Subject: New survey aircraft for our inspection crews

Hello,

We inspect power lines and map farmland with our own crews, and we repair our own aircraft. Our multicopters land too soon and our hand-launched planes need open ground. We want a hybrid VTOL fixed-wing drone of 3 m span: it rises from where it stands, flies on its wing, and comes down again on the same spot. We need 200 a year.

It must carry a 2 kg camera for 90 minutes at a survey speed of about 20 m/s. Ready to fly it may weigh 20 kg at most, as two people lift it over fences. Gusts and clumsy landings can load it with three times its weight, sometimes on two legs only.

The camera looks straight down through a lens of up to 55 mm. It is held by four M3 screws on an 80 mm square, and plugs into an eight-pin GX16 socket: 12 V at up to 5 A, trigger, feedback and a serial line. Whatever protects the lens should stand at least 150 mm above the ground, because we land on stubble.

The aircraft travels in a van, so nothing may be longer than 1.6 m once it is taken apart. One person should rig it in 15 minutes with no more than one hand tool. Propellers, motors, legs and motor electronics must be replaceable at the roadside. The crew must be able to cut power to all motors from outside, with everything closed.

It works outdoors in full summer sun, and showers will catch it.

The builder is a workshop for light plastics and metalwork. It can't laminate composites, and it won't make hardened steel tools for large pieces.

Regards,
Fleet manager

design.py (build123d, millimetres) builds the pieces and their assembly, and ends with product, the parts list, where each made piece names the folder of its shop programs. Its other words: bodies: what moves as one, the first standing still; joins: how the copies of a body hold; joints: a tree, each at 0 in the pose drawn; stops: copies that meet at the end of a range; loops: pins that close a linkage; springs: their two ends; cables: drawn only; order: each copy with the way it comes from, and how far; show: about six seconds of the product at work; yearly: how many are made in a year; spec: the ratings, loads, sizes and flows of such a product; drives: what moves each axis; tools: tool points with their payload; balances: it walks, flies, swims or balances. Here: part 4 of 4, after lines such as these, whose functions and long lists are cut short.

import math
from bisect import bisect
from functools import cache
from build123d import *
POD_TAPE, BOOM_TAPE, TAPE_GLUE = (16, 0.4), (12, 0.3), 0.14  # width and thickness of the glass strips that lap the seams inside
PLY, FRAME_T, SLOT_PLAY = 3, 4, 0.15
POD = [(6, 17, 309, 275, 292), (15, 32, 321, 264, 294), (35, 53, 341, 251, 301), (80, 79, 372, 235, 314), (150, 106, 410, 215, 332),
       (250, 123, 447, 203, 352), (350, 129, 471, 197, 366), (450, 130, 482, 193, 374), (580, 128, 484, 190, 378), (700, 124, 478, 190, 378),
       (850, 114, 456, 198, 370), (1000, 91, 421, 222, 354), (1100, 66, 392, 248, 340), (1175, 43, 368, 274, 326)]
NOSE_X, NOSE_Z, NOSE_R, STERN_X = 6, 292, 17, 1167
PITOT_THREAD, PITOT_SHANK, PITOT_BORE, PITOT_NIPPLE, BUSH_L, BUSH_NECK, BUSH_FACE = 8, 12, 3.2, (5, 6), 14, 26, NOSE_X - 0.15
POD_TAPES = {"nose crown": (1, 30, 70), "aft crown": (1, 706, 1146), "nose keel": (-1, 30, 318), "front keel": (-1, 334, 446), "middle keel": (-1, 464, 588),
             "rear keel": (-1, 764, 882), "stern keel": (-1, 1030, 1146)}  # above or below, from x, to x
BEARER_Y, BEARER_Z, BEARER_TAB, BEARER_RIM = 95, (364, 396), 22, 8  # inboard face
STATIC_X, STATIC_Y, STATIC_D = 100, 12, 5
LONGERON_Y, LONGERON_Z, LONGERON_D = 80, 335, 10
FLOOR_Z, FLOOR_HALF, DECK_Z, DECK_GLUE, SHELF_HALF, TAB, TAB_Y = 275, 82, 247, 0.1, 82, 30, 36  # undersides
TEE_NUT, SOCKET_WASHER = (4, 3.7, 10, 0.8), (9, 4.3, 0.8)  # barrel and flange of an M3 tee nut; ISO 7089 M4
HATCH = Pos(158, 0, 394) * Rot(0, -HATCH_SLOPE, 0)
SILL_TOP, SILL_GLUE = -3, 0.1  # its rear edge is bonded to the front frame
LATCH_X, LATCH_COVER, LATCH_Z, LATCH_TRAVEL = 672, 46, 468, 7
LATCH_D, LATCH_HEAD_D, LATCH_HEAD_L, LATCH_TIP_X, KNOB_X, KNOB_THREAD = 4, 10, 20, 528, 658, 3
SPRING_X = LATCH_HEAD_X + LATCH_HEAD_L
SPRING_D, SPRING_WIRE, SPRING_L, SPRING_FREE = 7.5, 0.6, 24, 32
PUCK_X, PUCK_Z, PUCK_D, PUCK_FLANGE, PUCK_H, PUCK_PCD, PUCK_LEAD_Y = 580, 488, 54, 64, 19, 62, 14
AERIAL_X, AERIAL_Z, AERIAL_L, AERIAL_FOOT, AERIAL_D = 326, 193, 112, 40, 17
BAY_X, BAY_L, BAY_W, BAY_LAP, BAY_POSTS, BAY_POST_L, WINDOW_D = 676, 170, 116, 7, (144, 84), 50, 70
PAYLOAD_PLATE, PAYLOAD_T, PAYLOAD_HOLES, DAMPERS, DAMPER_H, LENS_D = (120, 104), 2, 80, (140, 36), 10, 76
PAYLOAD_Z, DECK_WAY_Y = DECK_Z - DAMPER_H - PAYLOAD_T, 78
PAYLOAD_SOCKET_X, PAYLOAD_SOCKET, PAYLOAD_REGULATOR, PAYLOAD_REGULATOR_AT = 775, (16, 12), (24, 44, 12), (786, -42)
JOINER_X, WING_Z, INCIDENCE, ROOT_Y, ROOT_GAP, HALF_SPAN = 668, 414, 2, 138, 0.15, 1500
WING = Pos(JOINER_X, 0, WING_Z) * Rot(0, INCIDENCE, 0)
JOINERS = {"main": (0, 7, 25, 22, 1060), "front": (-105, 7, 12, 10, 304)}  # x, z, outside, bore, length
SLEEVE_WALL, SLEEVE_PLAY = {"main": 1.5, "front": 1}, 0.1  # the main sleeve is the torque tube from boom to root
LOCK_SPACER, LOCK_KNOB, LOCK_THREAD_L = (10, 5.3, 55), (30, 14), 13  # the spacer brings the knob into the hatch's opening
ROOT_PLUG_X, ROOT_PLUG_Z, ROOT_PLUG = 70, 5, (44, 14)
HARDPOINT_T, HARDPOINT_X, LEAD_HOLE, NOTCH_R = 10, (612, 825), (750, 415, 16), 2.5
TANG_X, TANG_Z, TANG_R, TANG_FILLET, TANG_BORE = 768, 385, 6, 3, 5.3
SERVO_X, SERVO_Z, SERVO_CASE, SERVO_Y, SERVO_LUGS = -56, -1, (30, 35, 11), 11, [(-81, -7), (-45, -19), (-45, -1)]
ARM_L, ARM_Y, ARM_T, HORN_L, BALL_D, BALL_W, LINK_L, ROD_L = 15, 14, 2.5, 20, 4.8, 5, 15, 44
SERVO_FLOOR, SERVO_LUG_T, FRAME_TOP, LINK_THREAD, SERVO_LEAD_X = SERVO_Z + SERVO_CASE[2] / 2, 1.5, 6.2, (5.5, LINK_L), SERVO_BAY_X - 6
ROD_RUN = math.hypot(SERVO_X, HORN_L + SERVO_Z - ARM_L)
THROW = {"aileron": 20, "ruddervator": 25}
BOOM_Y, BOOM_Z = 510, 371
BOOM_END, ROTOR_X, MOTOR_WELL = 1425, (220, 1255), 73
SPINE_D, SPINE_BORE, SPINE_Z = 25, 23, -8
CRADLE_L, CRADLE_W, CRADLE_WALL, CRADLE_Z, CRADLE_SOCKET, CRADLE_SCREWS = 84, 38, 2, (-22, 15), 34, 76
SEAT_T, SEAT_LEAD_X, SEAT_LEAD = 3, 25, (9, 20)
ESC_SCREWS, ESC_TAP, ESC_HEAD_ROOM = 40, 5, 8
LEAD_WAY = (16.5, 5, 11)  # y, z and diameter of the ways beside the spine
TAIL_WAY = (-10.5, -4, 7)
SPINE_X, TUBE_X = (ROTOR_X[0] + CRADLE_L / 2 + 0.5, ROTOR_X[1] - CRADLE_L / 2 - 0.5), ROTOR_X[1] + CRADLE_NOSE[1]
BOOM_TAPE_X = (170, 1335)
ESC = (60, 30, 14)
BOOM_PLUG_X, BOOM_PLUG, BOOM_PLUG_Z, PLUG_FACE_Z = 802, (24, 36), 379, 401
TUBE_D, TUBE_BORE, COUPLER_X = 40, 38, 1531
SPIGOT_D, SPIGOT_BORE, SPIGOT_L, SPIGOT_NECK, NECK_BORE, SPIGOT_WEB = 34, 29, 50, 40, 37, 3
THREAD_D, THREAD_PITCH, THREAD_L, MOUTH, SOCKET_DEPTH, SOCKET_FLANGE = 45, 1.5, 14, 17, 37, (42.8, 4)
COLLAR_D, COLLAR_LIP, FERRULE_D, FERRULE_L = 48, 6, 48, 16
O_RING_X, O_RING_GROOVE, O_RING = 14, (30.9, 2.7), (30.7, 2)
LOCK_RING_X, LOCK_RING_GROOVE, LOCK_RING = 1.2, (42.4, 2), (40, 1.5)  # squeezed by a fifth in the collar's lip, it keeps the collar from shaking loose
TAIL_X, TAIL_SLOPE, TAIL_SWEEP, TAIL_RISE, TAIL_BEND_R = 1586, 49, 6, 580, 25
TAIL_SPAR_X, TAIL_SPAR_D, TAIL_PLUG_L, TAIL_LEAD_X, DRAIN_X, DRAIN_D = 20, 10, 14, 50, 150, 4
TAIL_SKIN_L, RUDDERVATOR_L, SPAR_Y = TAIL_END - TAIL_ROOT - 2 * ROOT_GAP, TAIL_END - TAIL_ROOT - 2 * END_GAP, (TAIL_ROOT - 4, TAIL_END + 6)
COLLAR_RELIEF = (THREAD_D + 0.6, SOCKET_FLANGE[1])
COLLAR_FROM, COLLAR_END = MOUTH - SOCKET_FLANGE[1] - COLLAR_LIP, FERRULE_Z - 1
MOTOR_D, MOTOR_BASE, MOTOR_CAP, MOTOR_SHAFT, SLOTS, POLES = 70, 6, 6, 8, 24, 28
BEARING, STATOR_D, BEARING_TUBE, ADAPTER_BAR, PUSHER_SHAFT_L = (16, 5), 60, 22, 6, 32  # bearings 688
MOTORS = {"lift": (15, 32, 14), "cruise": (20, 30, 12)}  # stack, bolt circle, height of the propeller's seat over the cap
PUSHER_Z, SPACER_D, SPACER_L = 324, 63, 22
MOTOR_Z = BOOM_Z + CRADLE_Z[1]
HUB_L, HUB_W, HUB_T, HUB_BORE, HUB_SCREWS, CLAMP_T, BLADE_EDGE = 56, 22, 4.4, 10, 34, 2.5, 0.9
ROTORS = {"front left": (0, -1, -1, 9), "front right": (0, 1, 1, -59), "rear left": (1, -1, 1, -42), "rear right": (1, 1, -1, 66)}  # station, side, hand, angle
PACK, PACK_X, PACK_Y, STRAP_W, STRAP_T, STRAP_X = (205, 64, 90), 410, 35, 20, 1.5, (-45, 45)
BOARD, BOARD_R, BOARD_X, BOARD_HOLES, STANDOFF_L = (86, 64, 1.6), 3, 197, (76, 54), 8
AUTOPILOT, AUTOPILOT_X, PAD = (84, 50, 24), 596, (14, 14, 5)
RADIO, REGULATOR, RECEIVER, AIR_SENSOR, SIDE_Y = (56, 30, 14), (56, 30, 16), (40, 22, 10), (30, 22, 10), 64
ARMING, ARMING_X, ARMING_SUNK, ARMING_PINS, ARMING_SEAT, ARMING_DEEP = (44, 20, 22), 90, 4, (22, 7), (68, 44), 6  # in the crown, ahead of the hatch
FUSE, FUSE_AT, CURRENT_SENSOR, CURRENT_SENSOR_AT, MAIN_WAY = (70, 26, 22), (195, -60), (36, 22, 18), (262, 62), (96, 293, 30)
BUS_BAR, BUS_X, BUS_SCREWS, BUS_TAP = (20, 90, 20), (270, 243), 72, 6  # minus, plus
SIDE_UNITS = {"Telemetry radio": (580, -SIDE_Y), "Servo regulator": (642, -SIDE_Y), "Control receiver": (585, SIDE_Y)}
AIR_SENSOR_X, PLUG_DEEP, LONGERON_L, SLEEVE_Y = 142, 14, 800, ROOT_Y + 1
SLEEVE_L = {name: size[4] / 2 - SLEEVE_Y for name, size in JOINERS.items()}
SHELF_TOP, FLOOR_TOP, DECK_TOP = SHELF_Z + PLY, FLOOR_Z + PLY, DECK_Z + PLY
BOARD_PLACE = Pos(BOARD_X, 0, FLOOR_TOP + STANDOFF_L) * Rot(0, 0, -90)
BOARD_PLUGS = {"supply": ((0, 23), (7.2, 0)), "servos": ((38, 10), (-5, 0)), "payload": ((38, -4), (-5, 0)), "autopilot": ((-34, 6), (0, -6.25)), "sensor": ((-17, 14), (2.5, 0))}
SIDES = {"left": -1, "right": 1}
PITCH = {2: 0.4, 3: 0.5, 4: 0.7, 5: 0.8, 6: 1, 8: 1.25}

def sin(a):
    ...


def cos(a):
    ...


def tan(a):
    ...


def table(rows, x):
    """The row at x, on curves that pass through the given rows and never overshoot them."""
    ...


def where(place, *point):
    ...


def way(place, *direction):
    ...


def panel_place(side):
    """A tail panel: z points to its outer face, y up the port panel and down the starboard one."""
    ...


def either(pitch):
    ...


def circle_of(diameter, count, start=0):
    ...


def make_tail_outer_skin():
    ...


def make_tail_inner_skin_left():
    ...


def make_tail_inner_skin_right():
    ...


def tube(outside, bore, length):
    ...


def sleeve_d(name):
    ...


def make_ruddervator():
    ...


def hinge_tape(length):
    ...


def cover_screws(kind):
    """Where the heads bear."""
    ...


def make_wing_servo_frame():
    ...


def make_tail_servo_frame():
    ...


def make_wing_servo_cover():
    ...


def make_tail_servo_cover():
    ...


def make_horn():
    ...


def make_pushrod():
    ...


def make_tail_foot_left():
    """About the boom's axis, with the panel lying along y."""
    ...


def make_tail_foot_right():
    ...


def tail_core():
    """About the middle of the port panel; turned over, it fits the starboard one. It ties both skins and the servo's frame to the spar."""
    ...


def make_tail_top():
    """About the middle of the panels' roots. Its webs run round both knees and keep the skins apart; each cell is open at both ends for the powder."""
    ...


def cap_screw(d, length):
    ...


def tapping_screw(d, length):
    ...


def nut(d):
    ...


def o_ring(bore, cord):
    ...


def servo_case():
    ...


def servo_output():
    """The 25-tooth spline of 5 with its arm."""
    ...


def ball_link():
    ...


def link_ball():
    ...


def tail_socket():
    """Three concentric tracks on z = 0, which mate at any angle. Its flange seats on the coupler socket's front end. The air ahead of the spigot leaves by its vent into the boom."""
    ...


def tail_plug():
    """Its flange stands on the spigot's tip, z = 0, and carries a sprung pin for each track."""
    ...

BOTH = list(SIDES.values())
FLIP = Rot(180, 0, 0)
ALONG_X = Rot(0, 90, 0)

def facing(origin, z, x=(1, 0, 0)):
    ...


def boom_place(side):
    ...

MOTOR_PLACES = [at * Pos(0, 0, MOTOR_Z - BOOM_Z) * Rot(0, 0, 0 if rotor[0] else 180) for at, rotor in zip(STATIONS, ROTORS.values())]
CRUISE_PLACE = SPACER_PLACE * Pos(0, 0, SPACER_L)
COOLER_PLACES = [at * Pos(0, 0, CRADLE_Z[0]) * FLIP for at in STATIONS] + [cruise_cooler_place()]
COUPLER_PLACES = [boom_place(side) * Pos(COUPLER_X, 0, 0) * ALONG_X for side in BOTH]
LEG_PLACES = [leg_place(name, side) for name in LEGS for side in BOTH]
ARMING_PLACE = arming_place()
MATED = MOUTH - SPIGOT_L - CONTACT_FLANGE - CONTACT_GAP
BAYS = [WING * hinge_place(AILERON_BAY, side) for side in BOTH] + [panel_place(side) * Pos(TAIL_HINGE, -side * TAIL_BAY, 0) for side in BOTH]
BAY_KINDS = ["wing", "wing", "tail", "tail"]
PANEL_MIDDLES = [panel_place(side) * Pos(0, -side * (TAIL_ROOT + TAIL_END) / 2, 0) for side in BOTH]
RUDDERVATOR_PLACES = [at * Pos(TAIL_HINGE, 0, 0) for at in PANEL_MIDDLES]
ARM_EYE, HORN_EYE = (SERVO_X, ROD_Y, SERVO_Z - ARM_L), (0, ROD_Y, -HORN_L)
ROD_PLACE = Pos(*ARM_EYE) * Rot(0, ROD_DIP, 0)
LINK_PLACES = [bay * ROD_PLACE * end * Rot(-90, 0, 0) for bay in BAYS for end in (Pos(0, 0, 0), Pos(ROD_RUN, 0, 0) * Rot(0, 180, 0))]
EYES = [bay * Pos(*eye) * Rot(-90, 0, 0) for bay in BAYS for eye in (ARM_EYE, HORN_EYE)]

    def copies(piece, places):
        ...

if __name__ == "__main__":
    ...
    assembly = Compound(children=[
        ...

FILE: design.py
        *copies(o_ring(*LOCK_RING), [at * Pos(0, 0, COLLAR_FROM + LOCK_RING_X + LOCK_RING_GROOVE[1] / 2) for at in COUPLER_PLACES]),  # Collar lock ring
        *copies(o_ring(*O_RING), [at * Pos(0, 0, MOUTH - O_RING_X + O_RING_GROOVE[1] / 2) for at in COUPLER_PLACES]),  # Coupler O-ring
        *copies(tail_socket(), [at * Pos(0, 0, MATED) for at in COUPLER_PLACES]),  # Tail socket
        *copies(tail_plug(), [at * Pos(0, 0, MOUTH - SPIGOT_L) * FLIP for at in COUPLER_PLACES]),  # Tail plug
        Pos(TAIL_X, -BOOM_Y, BOOM_Z) * Rot(TAIL_SLOPE, 0, 0) * make_tail_foot_left(),  # Tail foot left-1
        Pos(TAIL_X, BOOM_Y, BOOM_Z) * Rot(-TAIL_SLOPE, 0, 0) * make_tail_foot_right(),  # Tail foot right-1
        Pos(TAIL_X, 0, BOOM_Z) * make_tail_top(),  # Tail top-1
        *copies(tube(TAIL_SPAR_D, TAIL_SPAR_D - 2, SPAR_Y[1] - SPAR_Y[0]), [panel_place(s) * facing((TAIL_SPAR_X, -s * SPAR_Y[0], 0), (0, -s, 0)) for s in BOTH]),  # Tail spar
        *copies(tail_core(), [PANEL_MIDDLES[0], PANEL_MIDDLES[1] * FLIP]),  # Tail core
        *copies(make_tail_outer_skin(), PANEL_MIDDLES),  # Tail outer skin
        PANEL_MIDDLES[0] * make_tail_inner_skin_left(),  # Tail inner skin left-1
        PANEL_MIDDLES[1] * make_tail_inner_skin_right(),  # Tail inner skin right-1
        *copies(make_ruddervator(), RUDDERVATOR_PLACES),  # Ruddervator
        *copies(hinge_tape(RUDDERVATOR_L - 10), RUDDERVATOR_PLACES),  # Ruddervator hinge strip

        *copies(make_wing_servo_frame(), BAYS[:2]),  # Wing servo frame
        *copies(make_tail_servo_frame(), BAYS[2:]),  # Tail servo frame
        *copies(make_wing_servo_cover(), BAYS[:2]),  # Wing servo cover
        *copies(make_tail_servo_cover(), BAYS[2:]),  # Tail servo cover
        *copies(servo_case(), BAYS),  # Servo case
        *copies(servo_output(), BAYS),  # Servo arm
        *copies(tapping_screw(2.2, 6.5), [bay * Pos(x, y, SERVO_Z) * FLIP for bay in BAYS for x, y in SERVO_LUGS]),  # Servo screw
        *copies(tapping_screw(2.2, 6.5), [bay * Pos(*at) * FLIP for bay, kind in zip(BAYS, BAY_KINDS) for at in cover_screws(kind)]),  # Servo cover screw
        *copies(make_horn(), [bay * Pos(0, ARM_Y + ARM_T / 2, 0) for bay in BAYS]),  # Control horn
        *copies(make_pushrod(), [bay * ROD_PLACE * Pos((ROD_RUN - ROD_L) / 2, 0, 0) * ALONG_X for bay in BAYS]),  # Pushrod
        *copies(ball_link(), LINK_PLACES),  # Ball link
        *copies(nut(2), [at * Pos(LINK_L, 0, 0) * ALONG_X for at in LINK_PLACES]),  # Pushrod lock nut
        *copies(link_ball(), EYES),  # Link ball
        *copies(cap_screw(2, 10), [at * Pos(0, 0, BALL_W / 2) for at in EYES]),  # Link screw
        *copies(nut(2), [at * Pos(0, 0, -BALL_W / 2 - ARM_T) * FLIP for at in EYES]),  # Link nut, thread lock
    ])


# ---------------------------------------------------------------- product

PAINT, BLACK = "#adc0e0 paint", "black anodised"
ALU, HARD_ALU = "aluminium 6061-T6", "aluminium 7075-T6"

MADE = [
    ("ASA", PAINT, ["Pod left", "Pod right", "Hatch", "Upper wing skin left", "Upper wing skin right", "Lower wing skin left", "Lower wing skin right", "Boom top", "Boom bottom",
                    "Tail outer skin", "Tail inner skin left", "Tail inner skin right", "Aileron", "Ruddervator", "Fixed trailing edge"]),
    ("PA12", PAINT, ["Wing tip left", "Wing tip right", "Boom saddle left", "Boom saddle right", "Tail foot left", "Tail foot right", "Tail top", "Latch housing", "Antenna seat",
                     "Belly cover", "Wing servo cover", "Tail servo cover"]),
    ("PA12", "black plastic", ["Hatch tongue", "Hatch catch", "Aerial seat", "Wing servo frame", "Tail servo frame", "Control horn", "Stern ring", "Arming seat", "Cooler seat"]),
    ("plywood", "plywood", ["Nose frame", "Floor frame", "Leg brace", "Leg frame", "Front frame", "Rear frame", "Tail brace", "Tail frame", "Battery floor", "Payload deck",
                            "Avionics shelf", "Shelf front", "Hatch sill", "Hatch frame", "Wing bearer", "Stub rib", "Root rib", "Sleeve rib", "Wing spar", "Front boom former", "Rear boom former"]),
    (HARD_ALU, "black paint", ["Front leg"]),
    (ALU, BLACK, ["Firewall", "Payload plate", "Hub clamp plate", "Leg socket", "Cooling plate", "Cruise motor spacer", "Coupler socket", "Pusher washer", "Root lock",
                  "Front motor cradle", "Rear motor cradle", "Boom lug", "Boom fork"]),
    (ALU, "clear anodised aluminium", ["Boom hardpoint", "Coupler spigot", "Coupler collar"]),
    (ALU, PAINT, ["Nose bush", "Pitot"]),
    ("PA6", "black plastic", ["Coupler ferrule"]),
    ("stainless steel 303", "stainless steel", ["Boom washer"]),
    ("stainless steel 304", "stainless steel", ["Latch pin", "Latch spring", "Pushrod"]),
    ("brass C360", "brass", ["Latch slider"]),
    ("rubber EPDM", "black rubber", ["Foot"]),
    ("foam", "black foam", ["Hatch gasket", "Autopilot damper", "Arming seal"]),
    ("acrylic", "clear", ["Camera window"]),
    ("FR4", "green", ["Power board"]),
]
STANDARD = {
    "Latch knob, thread lock": "ISO4762 M3x12", "Leg screw, thread lock": "ISO7380 M5x12", "Socket screw, thread lock": "ISO4762 M4x12", "Damper nut": "ISO10511 M4",
    "Belly screw, thread lock": "ISO7380 M3x8", "Board screw, thread lock": "ISO7380 M3x6", "Antenna insert": "INSERT M3x4", "Antenna screw, nylon patch": "ISO7380 M3x6",
    "Cruise motor screw, thread lock": "ISO4762 M4x30", "Pusher nut": "ISO7040 M8", "Socket washer": "ISO7089 M4", "Shelf screw, thread lock": "ISO7380 M3x8",
    "Stern insert": "INSERT M3x6", "Firewall screw, thread lock": "ISO7380 M3x8", "Bus bar screw, thread lock": "ISO7380 M3x8", "Cooler insert": "INSERT M3x6",
    "Boom bolt, nylon patch": "ISO10642 M6x50", "Fork bolt, nylon patch": "ISO4762 M5x30", "Spine pin": "ISO2338 3x28", "Tail tube pin": "ISO2338 3x40",
    "Boom socket screw, thread lock": "ISO7380 M3x8", "Controller screw, thread lock": "ISO7380 M3x6",
    "Collar lock ring": "ORING 40x1.5", "Cooler screw, thread lock": "ISO7380 M3x8", "Lift motor screw, thread lock": "ISO4762 M4x8",
    "Hub screw, thread lock": "ISO7380 M4x12", "Coupler O-ring": "ORING 30.7x2", "Servo screw": "TAPPING 2.2x6.5", "Servo cover screw": "TAPPING 2.2x6.5",
    "Link screw": "ISO4762 M2x10", "Link nut, thread lock": "ISO4032 M2", "Pushrod lock nut": "ISO4032 M2",
}


def thread(d, start, end, male=False, pitch=None):
    return {"male": male, "d": d, "pitch": pitch or PITCH[d], "from": list(start), "to": list(end)}


def unit(name, material, finish, grams, *threads, **more):
    return {"bought": name, "material": material, "finish": finish, "grams": grams, **({"threads": list(threads)} if threads else {}), **more}


def carbon_tube(outside, bore, length, note=""):
    return unit(f"roll-wrapped carbon tube {outside:g} x {bore:g} x {length:g}{note}", "carbon fibre", "#17181a plastic", round(math.pi / 4 * (outside ** 2 - bore ** 2) * length * 0.00155))


def glass_strip(wide, thick, length):
    return unit(f"glass-epoxy strip {wide:g} x {thick:g} x {length:g}", "glass fibre laminate", "#b9c2a4 plastic", round(wide * thick * length * 0.0018, 1))


def foam_core(name, grams):
    return unit(f"hot-wire cut core, XPS 30 kg/m3, {name}", "extruded polystyrene", "#9cc3dc plastic", grams)


def motor_pieces(kind, name, cap_finish, grams, *adapter_threads):
    title = kind.capitalize() + " motor "
    holes = [thread(4, (x, y, 0), (x, y, MOTOR_BASE - 0.8)) for x, y in circle_of(MOTORS[kind][1], 4, 45)]
    return {title + "base": unit(name, "aluminium", BLACK, 42, *holes), title + "stator": unit(name, "copper on silicon steel", "copper", grams[0]),
            title + "bearing": unit(name, "bearing steel", "steel", 4), title + "bell": unit(name, "steel with magnets", "black paint", grams[1]),
            title + "cap": unit(name, "aluminium on a steel shaft", cap_finish, 38), title + "adapter": unit(name, "aluminium", BLACK, 20, *adapter_threads)}


SERVO = "digital wing servo 30 x 35 x 11, metal gears 300:1, potentiometer, 7.4 V, 1.2 N m"
CORES = {"Inner front core": 38, "Inner rear core": 16, "Outer front core": 54, "Outer rear core": 48}  # grams
LIFT_SEAT, CRUISE_SEAT = MOTORS["lift"][2], MOTORS["cruise"][2]
UNITS = {
    "Longeron": carbon_tube(LONGERON_D, LONGERON_D - 2, LONGERON_L),
    "Pod sleeve": carbon_tube(sleeve_d("main"), JOINERS["main"][2] + SLEEVE_PLAY, 2 * ROOT_Y),
    "Main joiner": carbon_tube(*JOINERS["main"][2:]),
    "Front joiner": carbon_tube(*JOINERS["front"][2:]),
    "Main sleeve": carbon_tube(sleeve_d("main"), JOINERS["main"][2] + SLEEVE_PLAY, SLEEVE_L["main"], ", fibres at 45 degrees"),
    "Front sleeve": carbon_tube(sleeve_d("front"), JOINERS["front"][2] + SLEEVE_PLAY, SLEEVE_L["front"]),
    "Boom spine": carbon_tube(SPINE_D, SPINE_BORE, SPINE_X[1] - SPINE_X[0], ", cross-drilled"),
    "Tail tube": carbon_tube(TUBE_D, TUBE_BORE, COUPLER_X - TUBE_X, ", cross-drilled"),
    "Tail spar": carbon_tube(TAIL_SPAR_D, TAIL_SPAR_D - 2, SPAR_Y[1] - SPAR_Y[0]),
    **{f"{name} spar cap": unit(f"pultruded carbon rod 3 x 3 x 1255, {name.lower()}", "carbon fibre", "#17181a plastic", 17.5) for name in ("Upper", "Lower")},
    **{f"{name.capitalize()} seam strip": glass_strip(*POD_TAPE, end - start) for name, (_, start, end) in POD_TAPES.items()},
    "Boom seam strip": glass_strip(*BOOM_TAPE, BOOM_TAPE_X[1] - BOOM_TAPE_X[0]),
    **{f"{name} {hand}": foam_core(f"{name.lower()}, {hand} wing", grams) for name, grams in CORES.items() for hand in SIDES},
    "Tail core": foam_core("tail panel", 23),
    **{f"Lift propeller {hand}": unit(f"carbon propeller 19 x 8.5, {hand}, balanced, 8000 rpm at most", "carbon fibre", "#3c3d40 plastic", 42) for hand in ("CW", "CCW")},
    "Pusher propeller": unit("beech pusher propeller 20 x 10, balanced, bored 8 and for two drive pins", "beech", "#8c5a3a varnished wood", 90),
    **motor_pieces("lift", "brushless outrunner motor 6015, 190 KV, 24N28P, 12S, 1800 W", "polished aluminium", (160, 75),
                   *(thread(4, (s * HUB_SCREWS / 2, 0, LIFT_SEAT), (s * HUB_SCREWS / 2, 0, LIFT_SEAT - ADAPTER_BAR)) for s in BOTH)),
    **motor_pieces("cruise", "brushless outrunner motor 6020, 200 KV, 24N28P, 12S, 2000 W", BLACK, (215, 100),
                   thread(8, (0, 0, CRUISE_SEAT + 14), (0, 0, CRUISE_SEAT + PUSHER_SHAFT_L), male=True)),
    "Motor controller": unit("brushless speed controller (ESC), 12S, 80 A, sensorless, with current limit, on an aluminium base", "aluminium and potted electronics", "black plastic", 55,
                             *(thread(3, (x, y, 0), (x, y, ESC_TAP)) for x, y in either(ESC_SCREWS))),
    "Servo case": unit(SERVO, "aluminium", "#b0281e anodised", 26),
    "Servo arm": unit(SERVO, "steel and aluminium", BLACK, 3),
    "Ball link": unit("ball link M2, ball 4.8", "nylon", "black plastic", 0.3, thread(2, (LINK_L, 0, 0), (LINK_THREAD[0], 0, 0))),
    "Link ball": unit("ball link M2, ball 4.8", "brass", "brass", 0.4),
    "Aileron hinge strip": unit("aramid hinge tape, folded, 740 long", "fabric", "#c9b04a fabric", 5, flexible=True),
    "Ruddervator hinge strip": unit("aramid hinge tape, folded, 506 long", "fabric", "#c9b04a fabric", 3, flexible=True),
    "Battery": unit("semi-solid lithium battery pack 6S, 22.2 V, 30 Ah, 205 x 64 x 90 and 2.45 kg at most, 90 A steadily, 210 A for 10 s, with protection board, thermistor, balance lead and two AS150 sockets",
                    "lithium cells", "#2a2c30 plastic", 2450),
    "Battery strap": unit("hook-and-loop strap 20 x 400", "fabric", "#b0281e fabric", 8, flexible=True),
    "Main fuse": unit("MIDI fuse 150 A, 58 V, in a holder with a snap lid", "nylon, tinned copper", "black plastic", 45),
    "Current sensor": unit("Hall current sensor module 250 A, 5 V 0.1 W", "copper and electronics", "black plastic", 20),
    "Bus bar": unit("bus bar 250 A, four M5 studs, with cover", "tinned copper on nylon", "black plastic", 45, *(thread(3, (0, y, 0), (0, y, BUS_TAP)) for y, _ in either(BUS_SCREWS))),
    "Arming socket": unit("QS12 panel socket, 250 A", "nylon, gold contacts", "black plastic", 28),
    "Arming plug": unit("QS12-S anti-spark arming plug with loop, 250 A, main switch", "nylon, gold contacts", "black plastic", 32),
    "Autopilot": unit("autopilot, triple IMU, barometer, 14 outputs, two CAN ports, safety switch, 5 V 3 W", "aluminium and electronics", "#e06a1e anodised", 90),
    "Telemetry radio": unit("telemetry radio modem 900 MHz, 5 V 4 W", "electronics", "grey plastic", 30),
    "Control receiver": unit("radio control receiver 2.4 GHz, 5 V 0.5 W", "electronics", "black plastic", 12),
    "Servo regulator": unit("switching regulator (BEC), 12S to 7.4 V, 10 A", "electronics", "blue plastic", 36),
    "Payload regulator": unit("switching regulator, 12S to 12 V, 5 A", "electronics", "blue plastic", 20),
    "Payload socket": unit("GX16 panel socket, 8 x 5 A", "zinc alloy, nylon, silver contacts", "chrome", 9, thread(PAYLOAD_SOCKET[0], (0, 0, 0), (0, 0, PAYLOAD_SOCKET[1]), True, 1)),
    "Payload socket nut, thread lock": unit("panel nut M16 x 1 x 3", "brass", "chrome", 2.5, thread(PAYLOAD_SOCKET[0], (0, 0, 0), (0, 0, 3), False, 1)),
    "Airspeed sensor": unit("differential pressure sensor module, CAN, 5 V 0.3 W", "electronics", "black plastic", 8),
    "GNSS antenna": unit("RTK GNSS receiver with antenna and compass, CAN, 5 V 1 W", "ASA and electronics", "black plastic", 50),
    "Telemetry aerial": unit("stub aerial 900 MHz", "rubber over copper", "black plastic", 30),
    "Root socket": unit("floating blind-mate socket, 2 x 90 A and 10 x 5 A", "nylon, gold contacts", "black plastic", 14),
    "Root plug": unit("floating blind-mate plug, 2 x 90 A and 10 x 5 A", "nylon, gold contacts", "black plastic", 14),
    "Boom socket": unit("blind-mate socket 36 x 24 with two screw ears, floating contacts, 2 x 90 A and 10 x 5 A", "nylon, gold contacts", "black plastic", 15),
    "Boom plug": unit("floating blind-mate plug 36 x 24, 2 x 90 A and 10 x 5 A", "nylon, gold contacts", "black plastic", 20),
    "Tail socket": unit("round flanged contact insert, three concentric tracks, 3 x 5 A, drilled 2 for a vent", "nylon, gold contacts", "black plastic", 5),
    "Tail plug": unit("round flanged contact insert, three spring pins of 3 stroke, 3 x 5 A", "nylon, gold contacts", "black plastic", 4),
    "Root thumb screw": unit("star knob 30 with stud M5 x 68 and locking patch", "nylon on stainless steel", "black plastic", 16,
                             thread(5, (0, 0, 0), (0, 0, -LOCK_SPACER[2] - LOCK_THREAD_L), male=True)),
    "Root spacer": unit("aluminium spacer 10 x 5.3 x 55", "aluminium", BLACK, 8),
    "Payload damper": unit("rubber buffer mount 10 x 10 M4, two studs 10 mm", "rubber on steel", "black", 4,
                           thread(4, (0, 0, 0), (0, 0, -10), male=True), thread(4, (0, 0, DAMPER_H), (0, 0, DAMPER_H + 10), male=True)),
    "Tee nut": unit("pronged tee nut M3, barrel 4 x 3.7, flange 10", "steel", "zinc steel", 0.6, thread(3, (0, 0, -TEE_NUT[1]), (0, 0, TEE_NUT[3]))),
    "Motor lead grommet": unit("oval sleeve grommet for a slot 20 x 9, plate 3", "rubber EPDM", "black rubber", 0.3),
    "Hardpoint grommet": unit("sleeve grommet for a hole 16, plate 10", "rubber EPDM", "black rubber", 0.8),
    "Belly post": unit("aluminium pillar M3 x 50, hexagonal, tapped at both ends", "aluminium", BLACK, 3, thread(3, (0, 0, 0), (0, 0, 10)), thread(3, (0, 0, BAY_POST_L), (0, 0, BAY_POST_L - 10))),
    "Board standoff": unit("aluminium pillar M3 x 8, hexagonal, tapped through", "aluminium", BLACK, 0.5, thread(3, (0, 0, 0), (0, 0, STANDOFF_L))),
}
PLANNED_THREADS = {
    "Coupler spigot": [thread(THREAD_D, (0, 0, MOUTH), (0, 0, MOUTH + THREAD_L), True, THREAD_PITCH)],
    "Coupler collar": [thread(THREAD_D, (0, 0, COLLAR_FROM + COLLAR_LIP + COLLAR_RELIEF[1]), (0, 0, COLLAR_END), False, THREAD_PITCH)],
    "Pitot": [thread(PITOT_THREAD, (0, 0, 2.5), (0, 0, PITOT_SHANK), True)],
    "Nose bush": [thread(PITOT_THREAD, (0, 0, 0), (0, 0, BUSH_L))],
}
PIECES = {name: {"folder": name.lower().replace(" ", "_"), "material": material, "finish": finish, **({"threads": PLANNED_THREADS[name]} if name in PLANNED_THREADS else {})}
          for material, finish, names in MADE for name in names} | {name: {"bought": size} for name, size in STANDARD.items()} | UNITS
PIECES["Rear leg"] = PIECES["Front leg"] | {"finish": PAINT}


def one(name, k=0):
    """The copy of that index."""
    return f"{name}-{k + 1}"


def some(name, count, k=0):
    """The k-th set of count copies."""
    return [one(name, k * count + n) for n in range(count)]


def xyz(v):
    return [round(c, 4) for c in v]


def glue(first, *others):
    return [[first, other, "glue"] for other in others]


def put(names, toward=None, travel=80):
    step = {"put": [names] if isinstance(names, str) else list(names)}
    return step | ({"from": xyz(toward), "travel": travel} if toward is not None else {})


def along(names, *moves):
    return put(names) | {"path": [xyz(move) for move in moves]}


def group(name, steps, toward=None, travel=80):
    return [{"group": name, "steps": steps}, put("@" + name, toward, travel)]


UP, DOWN, AFT, AHEAD, STARBOARD = Vector(0, 0, 1), Vector(0, 0, -1), Vector(1, 0, 0), Vector(-1, 0, 0), Vector(0, 1, 0)
WING_UP, HATCH_UP, BELLY, NOSE_UP = way(WING, 0, 0, 1), way(HATCH, 0, 0, 1), way(COOLER_PLACES[4], 0, 0, 1), way(ARMING_PLACE, 0, 0, 1)
POD_HALVES = ["Pod left-1", "Pod right-1"]
FORMERS, SEAM_STRIPS = ["Front boom former", "Rear boom former"], [one(f"{name.capitalize()} seam strip") for name in POD_TAPES]
SURFACES = [(kind, hand) for kind in THROW for hand in SIDES]
LEG_COPIES = some("Front leg", 2) + some("Rear leg", 2)
PROPELLERS = ["Lift propeller CW-1", "Lift propeller CCW-1", "Lift propeller CCW-2", "Lift propeller CW-2"]


def motor_parts(kind, k=0):
    """The fixed and the turning parts."""
    title = kind.capitalize() + " motor "
    return [one(title + "base", k), one(title + "stator", k), *some(title + "bearing", 2, k)], [one(title + name, k) for name in ("bell", "cap", "adapter")]


def surface_parts(k):
    """The surface, its hinge strip, its servo's frame and cover."""
    title, bay = SURFACES[k][0].capitalize(), BAY_KINDS[k].capitalize()
    return [one(name, k % 2) for name in (title, title + " hinge strip", bay + " servo frame", bay + " servo cover")]


def eye_parts(n):
    return [one(name, n) for name in ("Link ball", "Link screw", "Link nut, thread lock")]


bodies = {"airframe": [], "latch": ["Latch pin-1", "Latch slider-1", "Latch knob, thread lock-1"],
          "pusher": motor_parts("cruise")[1] + ["Pusher propeller-1", "Pusher washer-1", "Pusher nut-1"]}
joints = [{"name": "pusher", "type": "hinge", "on": "airframe", "moves": "pusher", "at": xyz(CRUISE_PLACE.position), "axis": xyz(AFT)}]
drives = [{"joint": "pusher", "by": ["Cruise motor stator-1", "Cruise motor bell-1"], "rated": 1.7, "peak": 2.8, "speed": 45000}]
loops = []
for k, (name, (_, _, hand, _)) in enumerate(ROTORS.items()):
    name += " rotor"
    bodies[name] = motor_parts("lift", k)[1] + [PROPELLERS[k], one("Hub clamp plate", k), *some("Hub screw, thread lock", 2, k)]
    joints.append({"name": name, "type": "hinge", "on": "airframe", "moves": name, "at": xyz(MOTOR_PLACES[k].position), "axis": [0, 0, hand]})
    drives.append({"joint": name, "by": [one("Lift motor stator", k), one("Lift motor bell", k)], "rated": 1.3, "peak": 2.5, "speed": 43000})
for k, (kind, hand) in enumerate(SURFACES):
    name, bay, (surface, strip, _, _) = f"{hand} {kind}", BAYS[k], surface_parts(k)
    axis = xyz(way(bay, 0, 1, 0))
    bodies |= {name: [surface, one("Control horn", k), *eye_parts(2 * k + 1)], name + " servo arm": [one("Servo arm", k), *eye_parts(2 * k)],
               name + " pushrod": [one("Pushrod", k), *some("Ball link", 2, k), *some("Pushrod lock nut", 2, k)]}
    joints += [{"name": name, "type": "hinge", "on": "airframe", "moves": name, "at": xyz(bay.position), "axis": axis, "range": [-THROW[kind], THROW[kind]], "flexes": strip},
               {"name": name + " servo", "type": "hinge", "on": "airframe", "moves": name + " servo arm", "at": xyz(where(bay, SERVO_X, SERVO_Y, SERVO_Z)), "axis": axis},
               {"name": name + " pushrod", "type": "hinge", "on": name + " servo arm", "moves": name + " pushrod", "at": xyz(where(bay, *ARM_EYE)), "axis": axis}]
    loops.append({"between": [name + " pushrod", name], "at": xyz(where(bay, *HORN_EYE)), "axis": axis})
    drives.append({"joint": name, "by": [one("Servo case", k), one("Servo arm", k)], "rated": 0.53, "peak": 1.6, "speed": 300})
joints.append({"name": "hatch latch", "type": "slide", "on": "airframe", "moves": "latch", "at": [KNOB_X, 0, LATCH_Z], "axis": xyz(AFT), "range": [0, LATCH_TRAVEL]})

joins = [
    *glue("Pod left-1", "Pod right-1", "Stub rib-1"), *glue("Pod right-1", "Stub rib-2"),
    *(join for half in POD_HALVES for join in glue(half, "Nose frame-1", "Floor frame-1", "Leg brace-1", "Leg frame-1", "Front frame-1", "Rear frame-1", "Tail brace-1", "Tail frame-1",
                                                    "Payload deck-1", "Stern ring-1", "Hatch sill-1", "Latch housing-1", "Antenna seat-1", "Aerial seat-1", "Nose bush-1", "Cooler seat-1", "Arming seat-1", *SEAM_STRIPS)),
    *(join for bearer in some("Wing bearer", 2) for join in glue(bearer, "Front frame-1", "Rear frame-1", "Pod sleeve-1", "Front joiner-1")),
    *glue("Arming seat-1", "Arming socket-1"), *glue("Arming plug-1", "Arming seal-1"),
    *glue("Battery floor-1", "Nose frame-1", "Floor frame-1", "Leg brace-1", "Leg frame-1", "Front frame-1"),
    *glue("Payload deck-1", "Front frame-1", "Rear frame-1"), *glue("Avionics shelf-1", "Shelf front-1"),
    *glue("Battery floor-1", "Airspeed sensor-1", "Main fuse-1", "Current sensor-1"), *glue("Avionics shelf-1", *(one(name) for name in SIDE_UNITS), *some("Autopilot damper", 4)),
    *glue("Autopilot-1", *some("Autopilot damper", 4)), *glue("Payload deck-1", "Payload regulator-1"),
    *(join for longeron in some("Longeron", 2) for join in glue(longeron, "Nose frame-1", "Front frame-1", "Rear frame-1", "Tail frame-1")),
    *glue("Hatch frame-1", "Hatch-1", "Hatch tongue-1", "Hatch catch-1"), *glue("Hatch-1", "Hatch catch-1"),
    *glue("Hatch sill-1", "Front frame-1", "Hatch gasket-1"), *glue("Latch slider-1", "Latch pin-1"),
    ["Arming plug-1", "Arming socket-1", "press"],  # it holds by its slit, sprung pins, and is pulled by hand
    *glue("Belly cover-1", "Camera window-1"), *glue("Aerial seat-1", "Telemetry aerial-1"),
    *([insert, "Antenna seat-1", "press"] for insert in some("Antenna insert", 3)), *([insert, "Stern ring-1", "press"] for insert in some("Stern insert", 4)),
    *([insert, "Cooler seat-1", "press"] for insert in some("Cooler insert", 2)), *([nut, "Front frame-1", "press"] for nut in some("Tee nut", 2)),
    *(join for k in range(4) for join in glue(LEG_COPIES[k], one("Foot", k))),
    *([one("Motor lead grommet", k), plate, "press"] for k, plate in enumerate(some("Front motor cradle", 2) + some("Rear motor cradle", 2) + ["Firewall-1"])),
    *([one("Hardpoint grommet", k), one("Boom hardpoint", k), "press"] for k in range(2)),
    *([one("Battery strap", n), one("Battery", n // 2), "tie"] for n in range(4)),  # hook and loop, opened by hand
]

for k, hand in enumerate(SIDES):
    upper, lower, saddle, foot = (f"{name} {hand}-1" for name in ("Upper wing skin", "Lower wing skin", "Boom saddle", "Tail foot"))
    outer, inner, cradles = one("Tail outer skin", k), f"Tail inner skin {hand}-1", [one("Front motor cradle", k), one("Rear motor cradle", k)]
    of, cores = lambda *names: [one(name, k) for name in names], [f"{name} {hand}-1" for name in CORES]
    fittings = [cradles[0], *of("Boom lug", "Boom fork"), cradles[1]]
    joins += [
        *glue(one("Stub rib", k), "Pod sleeve-1", "Front joiner-1", one("Root socket", k)),
        *glue(upper, lower), *glue(one("Wing servo frame", k), lower, cores[3]),
        *(join for skin in (upper, lower) for join in glue(skin, f"Wing tip {hand}-1", *cores, *of("Root rib", "Sleeve rib", "Boom hardpoint", "Fixed trailing edge", "Aileron hinge strip"))),
        *glue(one("Upper spar cap", k), upper, one("Wing spar", k)), *glue(one("Lower spar cap", k), lower, one("Wing spar", k)),
        *glue(one("Wing spar", k), *cores, *of("Root rib", "Sleeve rib", "Boom hardpoint")), *glue(one("Root rib", k), *of("Main sleeve", "Front sleeve", "Root lock", "Root plug")),
        *glue(one("Main sleeve", k), cores[0], one("Boom hardpoint", k)),
        *glue(one("Aileron", k), *of("Aileron hinge strip", "Control horn")), *glue(one("Ruddervator", k), one("Ruddervator hinge strip", k), one("Control horn", k + 2)),
        *glue(one("Boom spine", k), *fittings, *of(*FORMERS)), *([pin, fitting, "glue"] for pin, fitting in zip(some("Spine pin", 4, k), fittings)),
        *glue(one("Boom top", k), one("Boom bottom", k), saddle), *glue(saddle, one("Boom plug", k)),
        *(join for half in of("Boom top", "Boom bottom") for join in glue(half, *of(*FORMERS, "Tail tube"), *some("Boom seam strip", 2, k))),
        *glue(cradles[1], *of("Tail tube", "Tail tube pin")), *glue(one("Coupler socket", k), *of("Tail tube", "Tail socket")),
        *glue(one("Coupler spigot", k), foot, *of("Tail plug", "Coupler ferrule")), *glue(one("Tail spar", k), foot, "Tail top-1", one("Tail core", k)),
        *glue(inner, outer), *glue(one("Tail servo frame", k), inner, one("Tail core", k)),
        *(join for skin in (inner, outer) for join in glue(skin, foot, "Tail top-1", *of("Tail core", "Ruddervator hinge strip"))),
    ]


def linkage_steps(k):
    """Hinge strip and surface, then servo, cover, horn and pushrod."""
    surface, strip, _, cover = surface_parts(k)
    aft, side, under = (way(BAYS[k], *v) for v in ((1, 0, 0), (0, 1, 0), (0, 0, -1)))
    name, run = " ".join(SURFACES[k][::-1]), way(BAYS[k] * ROD_PLACE, 1, 0, 0)
    links = [put([one(name, 2 * k + n) for name in names], run * s, 15) for names in (["Pushrod lock nut"], ["Ball link", "Link ball"]) for n, s in enumerate(BOTH)]
    return [put(strip, aft), put(surface, aft), put([one("Servo case", k), one("Servo arm", k)], under, 40), put(some("Servo screw", 3, k), under, 40),
            put(cover, under, 40), put(some("Servo cover screw", 4, k), under, 30), put(one("Control horn", k), under, 30),
            *group(name + " link", [put(one("Pushrod", k)), *links], under, 30),
            put(some("Link screw", 2, k), side, 20), put(some("Link nut, thread lock", 2, k), -side, 10)]


def leg_frame_steps(k, frame, brace):
    screws = [put(some(name, 4, 2 * k + n), toward, 30) for n, toward in enumerate((AHEAD, AFT)) for name in ("Socket washer", "Socket screw, thread lock")]
    return [put(frame), put(some("Leg socket", 2, k), AHEAD), put(brace, AHEAD), *screws]


def controller_steps(n, toward):
    """The controller is screwed to its plate over thermal paste."""
    steps = [put(one("Cooling plate", n)), put(one("Motor controller", n), -toward, 30), put(some("Controller screw, thread lock", 2, n), toward, 30)]
    return [*group(f"controller {n + 1}", steps, toward), put(some("Cooler screw, thread lock", 2, n), toward, 30)]


def wing_steps(k, hand):
    out, of = STARBOARD * SIDES[hand], lambda *names: [one(name, k) for name in names]
    return [put(f"Lower wing skin {hand}-1"),
            *group(f"{hand} root", [put(one("Root rib", k)), put(of("Root lock", "Root plug"), out, 30)], WING_UP), put(one("Lower spar cap", k), WING_UP),
            put(of("Sleeve rib", "Boom hardpoint", "Wing servo frame"), WING_UP), put(one("Hardpoint grommet", k), -out, 30), put(one("Wing spar", k), WING_UP),
            put(one("Upper spar cap", k), WING_UP), put([f"{name} {hand}-1" for name in CORES], WING_UP), put(of("Main sleeve", "Front sleeve"), -out, 420),
            put(f"Upper wing skin {hand}-1", WING_UP), put(one("Boom socket", k), DOWN, 30), put(some("Boom socket screw, thread lock", 2, k), DOWN, 30),
            put(one("Fixed trailing edge", k), way(WING, 1, 0, 0)), put(f"Wing tip {hand}-1", way(BAYS[k], 0, SIDES[hand], 0), 120), *linkage_steps(k)]


def boom_steps(k, hand):
    of = lambda *names: [one(name, k) for name in names]
    steps = [put(one("Boom spine", k)), put(one("Boom lug", k), AHEAD, 400), put(one("Boom fork", k), AFT, 480), put(one(FORMERS[0], k), AHEAD), put(one(FORMERS[1], k), AFT),
             put(one("Front motor cradle", k), AHEAD), put(one("Rear motor cradle", k), AFT), put(one("Tail tube", k), AFT),
             put(some("Spine pin", 4, k) + of("Tail tube pin"), STARBOARD, 50), put([one("Motor lead grommet", n) for n in (k, k + 2)], DOWN, 40),
             *group(f"{hand} boom bottom", [put(one("Boom bottom", k)), put(some("Boom seam strip", 2, k), UP, 30)], DOWN), put(one("Boom top", k), UP),
             *group(f"{hand} saddle", [put(f"Boom saddle {hand}-1"), put(one("Boom plug", k), UP)], UP),
             *group(f"{hand} coupler socket", [put(one("Coupler socket", k)), put(one("Tail socket", k), AHEAD),
                                              *group(f"{hand} collar", [put(one("Coupler collar", k)), put(one("Collar lock ring", k), AHEAD, 20)], AHEAD)], AFT)]
    for n in (k, k + 2):
        steps += [put(sum(motor_parts("lift", n), []), UP), put(some("Lift motor screw, thread lock", 4, n), DOWN), *controller_steps(n, DOWN)]
    return steps


def tail_steps():
    steps = [put("Tail top-1")]
    for k, (hand, side) in enumerate(SIDES.items()):
        down, out = way(panel_place(side), 0, side, 0), way(panel_place(side), 0, 0, 1)
        spigot = [put(one("Coupler spigot", k)), put(one("Coupler O-ring", k), AHEAD), put(one("Tail plug", k), AHEAD, 30), put(one("Coupler ferrule", k), AFT)]
        steps += [put(one("Tail spar", k), down), put(one("Tail core", k), down, 540), put(f"Tail foot {hand}-1", down), put(one("Tail outer skin", k), out),
                  *group(f"{hand} inner skin", [put(f"Tail inner skin {hand}-1"), put(one("Tail servo frame", k), out, 30)], -out, 30),
                  *linkage_steps(k + 2), *group(f"{hand} spigot", spigot, AHEAD)]
    return steps


order = [
    put("Front frame-1"), put(some("Tee nut", 2), AFT, 20),
    *group("payload bay", [put("Payload deck-1"), put(some("Belly post", 4) + ["Payload socket-1"], DOWN), put(some("Belly screw, thread lock", 4), UP, 30), put(some("Payload damper", 4), DOWN, 30),
                           put(some("Damper nut", 4) + ["Payload socket nut, thread lock-1"], UP, 30), put("Payload regulator-1", UP, 30)], AFT),
    put(some("Wing bearer", 2), AFT), put("Rear frame-1", AFT),
    *group("avionics", [put("Avionics shelf-1"), put("Shelf front-1", AHEAD, 20), put(some("Autopilot damper", 4) + [one(name) for name in SIDE_UNITS], UP, 30), put("Autopilot-1", UP)], AHEAD, 300),
    put(some("Shelf screw, thread lock", 2), AHEAD, 30),
    *group("battery floor", [put("Battery floor-1"), put(some("Board standoff", 4) + some("Bus bar", 2), UP, 30), put(some("Board screw, thread lock", 4) + some("Bus bar screw, thread lock", 4), DOWN, 30),
                             put("Power board-1", UP), put(some("Board screw, thread lock", 4, 1), UP, 30), put(["Airspeed sensor-1", "Main fuse-1", "Current sensor-1"], UP, 30)], AHEAD),
    put("Nose frame-1", AHEAD), put("Floor frame-1", DOWN), *group("front legs' frame", leg_frame_steps(0, "Leg frame-1", "Leg brace-1"), DOWN, 120), put(some("Longeron", 2), AHEAD, 820),
    *group("rear legs' frame", leg_frame_steps(1, "Tail frame-1", "Tail brace-1"), AFT),
    *group("starboard shell", [put("Pod right-1"), put(SEAM_STRIPS, -STARBOARD, 140)], STARBOARD, 200),
    put(["Hatch sill-1", "Latch housing-1"], -STARBOARD, 260),
    *group("cooler seat", [put("Cooler seat-1"), put(some("Cooler insert", 2), BELLY, 20)], -STARBOARD, 200),
    *group("arming seat", [put("Arming seat-1"), put("Arming socket-1", -NOSE_UP, 40)], -STARBOARD, 200),
    along("Latch spring-1", AHEAD * 50, STARBOARD * -200), along("Latch slider-1", AHEAD * 25, STARBOARD * -200), along("Latch pin-1", AHEAD * 140, UP * 60), put("Latch knob, thread lock-1", UP, 30),
    *group("stern ring", [put("Stern ring-1"), put(some("Stern insert", 4), AFT, 20)], -STARBOARD, 200), put("Pod left-1", -STARBOARD, 200),
    *group("cruise drive", [put("Firewall-1"), put("Motor lead grommet-5", AHEAD, 20), put("Cruise motor spacer-1", AFT), put(sum(motor_parts("cruise"), []), AFT),
                            put(some("Cruise motor screw, thread lock", 4), AHEAD, 40)], AFT), put(some("Firewall screw, thread lock", 4), AFT), *controller_steps(4, BELLY),
    *(step for k, side in enumerate(BOTH) for step in group(f"stub rib {k + 1}", [put(one("Stub rib", k)), put(one("Root socket", k), STARBOARD * -side, 30)], STARBOARD * side)),
    put("Pod sleeve-1", STARBOARD, 300), put("Front joiner-1", STARBOARD, 320), put("Nose bush-1", AHEAD), put("Pitot-1", AHEAD),
    put("Antenna seat-1", UP), put(some("Antenna insert", 3), UP, 20), put("GNSS antenna-1", UP), put(some("Antenna screw, nylon patch", 3), UP, 30),
    put("Aerial seat-1", DOWN), put("Telemetry aerial-1", DOWN), put("Hatch gasket-1", HATCH_UP),
    *(step for k, at in enumerate(LEG_PLACES) for step in (put(LEG_COPIES[k], way(at, 0, -1, 0), 120), put(some("Leg screw, thread lock", 2, k), way(at, 0, 0, -1), 140), put(one("Foot", k), way(at, 0, -1, 0), 30))),
    put("Payload plate-1", DOWN), put(some("Damper nut", 4, 1), DOWN),
    *group("belly cover", [put("Belly cover-1"), put("Camera window-1", UP, 30)], DOWN), put(some("Belly screw, thread lock", 4, 1), DOWN, 30),
    put("Main joiner-1", STARBOARD, 700),
    *(step for k, (hand, side) in enumerate(SIDES.items()) for step in (
        *group(f"{hand} wing", wing_steps(k, hand), STARBOARD * side, 420),
        {"group": f"{hand} root screw", "steps": [put(one("Root thumb screw", k)), put(one("Root spacer", k), STARBOARD * side)]},
        along(f"@{hand} root screw", STARBOARD * -side * 90, AHEAD * 100, UP * 120),
        *group(f"{hand} boom", boom_steps(k, hand), DOWN, 100), put(one("Fork bolt, nylon patch", k), STARBOARD, 60), put(one("Boom washer", k), UP, 30), put(one("Boom bolt, nylon patch", k), UP))),
    # The tail is pushed right home with both collars slid forward; then each is done up by itself
    *group("tail", tail_steps(), AFT, 100),
    put(PROPELLERS, UP), put(some("Hub clamp plate", 4), UP, 30), put(some("Hub screw, thread lock", 8), UP, 30),
    put("Pusher propeller-1", AFT), put("Pusher washer-1", AFT), put("Pusher nut-1", AFT),
    along(some("Battery", 2), AHEAD * 20, UP * 260), put(some("Battery strap", 4)) | {"in_place": "threaded"},
    {"group": "hatch", "steps": [put("Hatch-1"), *group("hatch frame", [put("Hatch frame-1"), put("Hatch catch-1", HATCH_UP, 30), put("Hatch tongue-1", -HATCH_UP, 30)], -HATCH_UP)]},
    along("@hatch", way(HATCH, cos(7), 0, sin(7)) * 14, HATCH_UP * 100) | {"turn": {"at": xyz(where(HATCH, 0, 0, SILL_TOP - PLY)), "axis": [0, -1, 0], "angle": 7}, "aside": {name: xyz(AFT * LATCH_TRAVEL) for name in bodies["latch"]}},
    *group("arming plug", [put("Arming plug-1"), put("Arming seal-1", -NOSE_UP, 30)], NOSE_UP),
]


def lead(d, colour, *route):
    """A cable that runs straight between corners, which it rounds to 4.5 diameters where there is room."""
    route = [Vector(p) for p in route]
    runs = [b - a for a, b in zip(route, route[1:])]
    halves = [0, *(tan(a.get_angle(b) / 2) for a, b in zip(runs, runs[1:])), 0]
    room = [0.95 * run.length / max(a + b, 0.001) for run, a, b in zip(runs, halves, halves[1:])]
    cuts = [0, *(half * min(4.5 * d, a, b) for half, a, b in zip(halves[1:], room, room[1:])), 0]
    through = [["airframe", xyz(p), xyz(run.normalized())] for k, run in enumerate(runs)
               for p in (route[k] + run.normalized() * cuts[k], route[k + 1] - run.normalized() * cuts[k + 1])]
    return {"d": d, "finish": colour + " rubber", "through": through}


def pad(plug, pole, rise=0.0):
    """Over a plug on the power board: pole 0 is minus, 1 plus."""
    (x, y), (dx, dy) = BOARD_PLUGS[plug]
    return where(BOARD_PLACE, x + pole * dx, y + pole * dy, BOARD[2] + rise)


POLES_OF = {0: "black", 1: "red"}
PHASES = {-6: "black", 0: "red", 6: "yellow"}


def supply_leads():
    """From the packs to the bus bars, and from these to the wings, the cruise controller and the power board."""
    packs, bar, (fuse_x, fuse_y), (sensor_x, sensor_y) = PACK_X - PACK[0] / 2, FLOOR_TOP + BUS_BAR[2], FUSE_AT, CURRENT_SENSOR_AT
    fuse, sensor = FLOOR_TOP + FUSE[2], FLOOR_TOP + CURRENT_SENSOR[2]
    arming = lambda side, deep=0: where(ARMING_PLACE, side * ARMING_PINS[0] / 2, 0, -ARMING[2] - deep)
    esc = lambda x, y, rise=0: where(COOLER_PLACES[4], x, -y, -ESC[2] - rise)
    leads = [lead(6, "red", (packs, 22, 350), (packs - 28, 22, 350), (packs - 28, -22, 350), (packs, -22, 350)),
             lead(6, "red", (packs, fuse_y, 350), (fuse_x + 26, fuse_y, 350), (fuse_x + 26, fuse_y, fuse)),
             lead(6, "red", (fuse_x - 26, fuse_y, fuse), (fuse_x - 26, fuse_y, 335), arming(-1, 20), arming(-1)),
             lead(6, "red", arming(1), arming(1, 20), (BUS_X[1], 20, 350), (BUS_X[1], 20, bar)),
             lead(6, "black", (packs, sensor_y, 350), (sensor_x + 10, sensor_y, 350), (sensor_x + 10, sensor_y, sensor)),
             lead(6, "black", (sensor_x - 10, sensor_y, sensor), (sensor_x - 10, sensor_y, 326), (BUS_X[0], 20, 326), (BUS_X[0], 20, bar)),
             lead(2, "grey", (sensor_x - CURRENT_SENSOR[0] / 2, sensor_y, 288), (222, sensor_y, 288), (218, 32, 314), pad("sensor", 0.5, 26), pad("sensor", 0.5)),
             *(lead(3.5, colour, esc(20, y), esc(20, y, 36), (1100, y, PUSHER_Z - SEAT_LEAD_X), (STERN_X + SPACER_L, y, PUSHER_Z - SEAT_LEAD_X)) for y, colour in PHASES.items())]
    for pole, colour in POLES_OF.items():
        x, lane, y, feed = BUS_X[pole], MAIN_WAY[0] - 3 + 8 * pole, 8 - 16 * pole, pad("supply", pole)
        leads += [lead(3.5, colour, (x + 4, feed.Y, bar), (x + 4, feed.Y, 320), (feed.X, feed.Y, 320), feed),
                  lead(4, colour, (x, -BUS_BAR[1] / 2, 288), (x, -lane, 288), (750, -lane, 288), (800, y / 2 - 52, 290), (880, y, 290), (945, y, 290), esc(-18, y))]
        for side in BOTH:
            socket = lambda y: where(WING, ROOT_PLUG_X + 17 - 34 * pole, side * y, ROOT_PLUG_Z)
            up, rise = BEARER_Y - 5, socket(0).X
            leads.append(lead(4, colour, (x, side * 40, bar), (x, side * 40, 320), (x + 35 * (1 - pole), side * lane, 320), (x + 80, side * lane, 299), (rise - 60, side * lane, 299),
                              (rise, side * up, 345), socket(up), socket(ROOT_Y - PLUG_DEEP)))
    return leads


def pod_leads():
    pilot, sensor, plugs = SHELF_TOP + PAD[2] + AUTOPILOT[2], FLOOR_TOP + AIR_SENSOR[2], AUTOPILOT_X - AUTOPILOT[0] / 2 + 8
    (radio, _), (regulator, _), (receiver, _) = SIDE_UNITS.values()
    (payload_x, payload_y), payload, socket = PAYLOAD_REGULATOR_AT, DECK_TOP + PAYLOAD_REGULATOR[2], DECK_Z + PAYLOAD_SOCKET[1]
    to_pilot = lambda x, y, z=pilot + 16: [(x, y, z), (x, y, pilot)]
    leads = [lead(3, "grey", pad("autopilot", 0.5), pad("autopilot", 0.5, 64), (240, 92, 352), (490, 92, 352), (520, 66, 388), *to_pilot(plugs, 17)),
             lead(2.5, "grey", *to_pilot(plugs, -4, 400)[::-1], (800, 0, 400), (890, 0, 345), (952, 0, 345), where(COOLER_PLACES[4], 0, 0, -ESC[2])),
             lead(3, "grey", (PUCK_X, PUCK_LEAD_Y, pilot), (PUCK_X, PUCK_LEAD_Y, PUCK_Z)),
             lead(3, "grey", (AIR_SENSOR_X, -AIR_SENSOR[1] / 2, sensor - 5), (AIR_SENSOR_X, -78, sensor - 5), (300, -78, sensor - 5), (440, -72, sensor - 5), (500, -72, 388), *to_pilot(plugs, -17)),
             lead(2.5, "black", (radio, -SIDE_Y - RADIO[1] / 2, 350), (radio, -110, 350), (radio, -110, 282), (radio, -DECK_WAY_Y, 264), (radio, -DECK_WAY_Y, 224), (radio, -22, 224), (AERIAL_X, 0, 224), (AERIAL_X, 0, AERIAL_Z)),
             *(lead(3, "grey", (x, s * (SIDE_Y - size[1] / 2), 350.5), (x, s * AUTOPILOT[1] / 2, 350.5)) for x, s, size in ((radio, -1, RADIO), (regulator - 16, -1, REGULATOR), (receiver, 1, RECEIVER))),
             lead(3, "grey", pad("payload", 0.5), pad("payload", 0.5, 24), (pad("payload", 0).X, -86, 312), (260, -86, 293), (735, -86, 293), (payload_x, payload_y - 4, 293), (payload_x, payload_y - 4, payload)),
             lead(3, "grey", (payload_x, payload_y + 14, payload), (payload_x, payload_y + 14, 278), (PAYLOAD_SOCKET_X, -3, 278), (PAYLOAD_SOCKET_X, -3, socket)),
             lead(3, "grey", *to_pilot(plugs, 6, 394)[::-1], (PAYLOAD_SOCKET_X, 3, 394), (PAYLOAD_SOCKET_X, 3, socket)),
             lead(7, "clear", (PITOT_SHANK + PITOT_NIPPLE[1], 0, NOSE_Z), (55, 0, NOSE_Z), (100, -4, 320), (AIR_SENSOR_X - 7, -4, 320), (AIR_SENSOR_X - 7, -4, sensor)),
             lead(4, "clear", (STATIC_X, STATIC_Y, table(POD, STATIC_X)[2]), (STATIC_X, STATIC_Y, 330), (AIR_SENSOR_X + 7, 5, 330), (AIR_SENSOR_X + 7, 5, sensor))]
    for pole, colour in POLES_OF.items():
        over, lane, row = pad("servos", pole, 30 + 5 * pole), -92 - 4 * pole, -SIDE_Y + 3 - 6 * pole
        leads.append(lead(2.5, colour, pad("servos", pole), over, (over.X, lane, over.Z), (260, lane, 350), (495, lane, 350), (530, row, 374), (regulator - 18, row, 374), (regulator - 18, row, SHELF_TOP + REGULATOR[2])))
    for side in BOTH:
        root = lambda y: where(WING, ROOT_PLUG_X, side * y, ROOT_PLUG_Z)
        leads.append(lead(5, "grey", *to_pilot(plugs + 10, side * 20, 392)[::-1], (root(0).X, side * 56, 392), root(88), root(ROOT_Y - PLUG_DEEP)))
    return leads


def servo_end(bay, side):
    """Through the frame to the case, from the side of the bay's -y (1) or +y (-1)."""
    return [where(bay, SERVO_LEAD_X, -side * 55, SERVO_Z), where(bay, SERVO_LEAD_X, SERVO_Y - SERVO_CASE[1] * (side > 0), SERVO_Z)]


def wing_leads(k, side):
    at = lambda x, y, z=ROOT_PLUG_Z: where(WING, x, side * y, z)
    start, socket = ROOT_Y + ROOT_GAP + PLUG_DEEP, lambda x, y: Vector(BOOM_PLUG_X + x, side * y, PLUG_FACE_Z + 9)
    to_boom = lambda d, colour, x, end: lead(d, colour, at(ROOT_PLUG_X + x, start), at(ROOT_PLUG_X + x, 175), socket(end, 465), socket(end, BOOM_Y - BOOM_PLUG[1] / 2))
    hole = lambda y: (LEAD_HOLE[0], side * y, LEAD_HOLE[1])
    return [to_boom(4, "red", -17, -8), to_boom(4, "grey", 3, 0), to_boom(4, "black", 17, 8),
            lead(2.5, "grey", at(ROOT_PLUG_X - 4, start), at(ROOT_PLUG_X - 4, 175), at(ROOT_PLUG_X - 2, 210, 11), at(ROOT_PLUG_X + 8, 400, 11), hole(470), hole(525), at(100, 600, 3), *servo_end(BAYS[k], side))]


def boom_leads(k, side):
    at = lambda x, y, z: where(boom_place(side), x, y, z)
    y, z, _ = LEAD_WAY
    esc, leads = CRADLE_Z[0] + ESC[2], []

    def run(toward, s, power):
        """From the plug to a cradle. Forward, the leads leave the plug's underside and pass beside the fork."""
        beside, (x, dip, high, low) = s * y, (2, -7, 12, z - 2) if power else (-8, -1, 18, z + 3)
        if toward > 0:
            start = [at(BOOM_PLUG_X + x, beside, BOOM_PLUG_Z - BOOM_Z), at(BOOM_PLUG_X + x, beside, dip), at(TANG_X - 30, beside, dip), at(TANG_X - 80, beside, low)]
        else:
            start = [at(BOOM_PLUG_X + BOOM_PLUG[0] / 2, s * 14, high), at(BOOM_PLUG_X + 60, s * 14, high), at(BOOM_PLUG_X + 120, beside, low)]
        return [*start, at(ROTOR_X[toward < 0] + toward * 46, beside, low)]

    for motor, toward in zip(ROTOR_X, (1, -1)):
        leads += [lead(3.5, colour, *run(toward, 2 * pole - 1, True), at(motor + toward * 26, 28 * pole - 14, z - 2), at(motor + toward * 8, 16 * pole - 8, esc)) for pole, colour in POLES_OF.items()]
        leads.append(lead(2.5, "grey", *run(toward, 1, False), at(motor + toward * 26, 14, z + 3), at(motor + toward * 19, 0, esc)))
        leads += [lead(3.5, colour, at(motor - toward * SEAT_LEAD_X, s, esc), at(motor - toward * SEAT_LEAD_X, s, MOTOR_Z - BOOM_Z)) for s, colour in PHASES.items()]
    mated = COUPLER_X + MATED
    return [*leads, lead(2.5, "grey", *run(-1, -1, False), at(motor - 22, -13, z + 3), at(motor + 2, -13, 0), at(motor + 32, TAIL_WAY[0] - 2, TAIL_WAY[1]), at(motor + 95, *TAIL_WAY[:2]), at(BOOM_END, 0, 0), at(mated - 7.5, 0, 0)),
            lead(2.5, "grey", at(mated + 11.5, 0, 0), at(TAIL_X + TAIL_LEAD_X + 2, 0, 0), *servo_end(BAYS[k + 2], -side))]


# 44.4 V; 70 A in hover, 115 A in transition, 210 A for seconds: two 6S packs in series, through the 150 A main fuse, the arming plug, which cuts every drive,
#   and the current sensor to two bus bars (8 AWG; plug, sensor and bars bear 250 A). From the bars: each wing root and boom (10 AWG, contacts of 90 A for 81 A at most)
#   to two 80 A controllers; the cruise controller; the power board (12 AWG). Three phases from each controller to its motor.
# The cruise controller is limited to 55 A of phase current and 2000 W: 2.6 N m and 6400 rpm at rest, 7500 rpm from 28 m/s.
# 7.4 V, 10 A: from the board's 4 A fuse to the servo regulator, and over the autopilot's servo rail to the four servos. It is also the autopilot's second supply.
# 12 V, 5 A: from the board's 3.15 A fuse to the payload regulator and the payload socket, with trigger, shutter feedback and a serial line from the autopilot.
# 5 V, 3 A: from the board's 2 A fuse and its converter to the autopilot, with the readings of pack voltage and current; from it to GNSS antenna, airspeed sensor, radio and receiver.
# The autopilot's outputs 1 to 4 go to the lift controllers, 5 to the cruise controller, 6 to 9 to the servos, which read their own potentiometers;
#   the motors' speeds come back from the controllers. Clear hoses: total and static pressure.
# The ten small contacts of a wing root: 7.4 V and its return twice each, aileron, ruddervator, two lift commands, two speeds.
# A grey cable has two to ten cores for supply, return and signals, and a keyed plug at each end; drawn as its sheath
cables = [*supply_leads(), *pod_leads(), *(cable for k, side in enumerate(BOTH) for cable in wing_leads(k, side) + boom_leads(k, side))]

CRUISING = {"left aileron": 20, "right aileron": -20, "left ruddervator": 25, "right ruddervator": 25}
product = {
    "name": "Hybrid VTOL fixed-wing drone, 3 m span",
    "yearly": 200,
    "pieces": PIECES,
    "bodies": bodies,
    "joins": joins,
    "joints": joints,
    "loops": loops,
    "drives": drives,
    "stops": [{"joint": "hatch latch", "at": at, "between": ["Latch knob, thread lock-1", "Latch housing-1"]} for at in (0, LATCH_TRAVEL)],
    "springs": [{"copy": "Latch spring-1", "from": ["latch", [SPRING_X, 0, LATCH_Z]], "to": ["airframe", [SPRING_X + SPRING_L, 0, LATCH_Z]]}],
    "cables": cables,
    "tools": [{"on": "Payload plate-1", "at": [BAY_X, 0, PAYLOAD_Z + PAYLOAD_T], "payload_kg": 2}],
    "balances": True,
    "order": order,
    "show": [
        {"move": {f"{name} rotor": 1440 for name in ROTORS}, "seconds": 2, "steady": True},
        {"move": {f"{name} rotor": 2160 for name in ROTORS} | {"pusher": 720}, "seconds": 1, "steady": True},
        {"move": {"pusher": 1800} | CRUISING, "seconds": 1, "steady": True},
        {"move": {"pusher": 2880} | {name: -angle for name, angle in CRUISING.items()}, "seconds": 1.2, "steady": True},
        {"move": {f"{name} rotor": 3240 for name in ROTORS} | {"pusher": 3240} | dict.fromkeys(CRUISING, 0), "seconds": 1.3, "steady": True},
    ],
    "spec": {"size": [1870, 2 * HALF_SPAN, 820], "grams": 14000, "volts": 44.4, "watts": 550, "run_hours": 1.5, "use": "outdoor"},
}
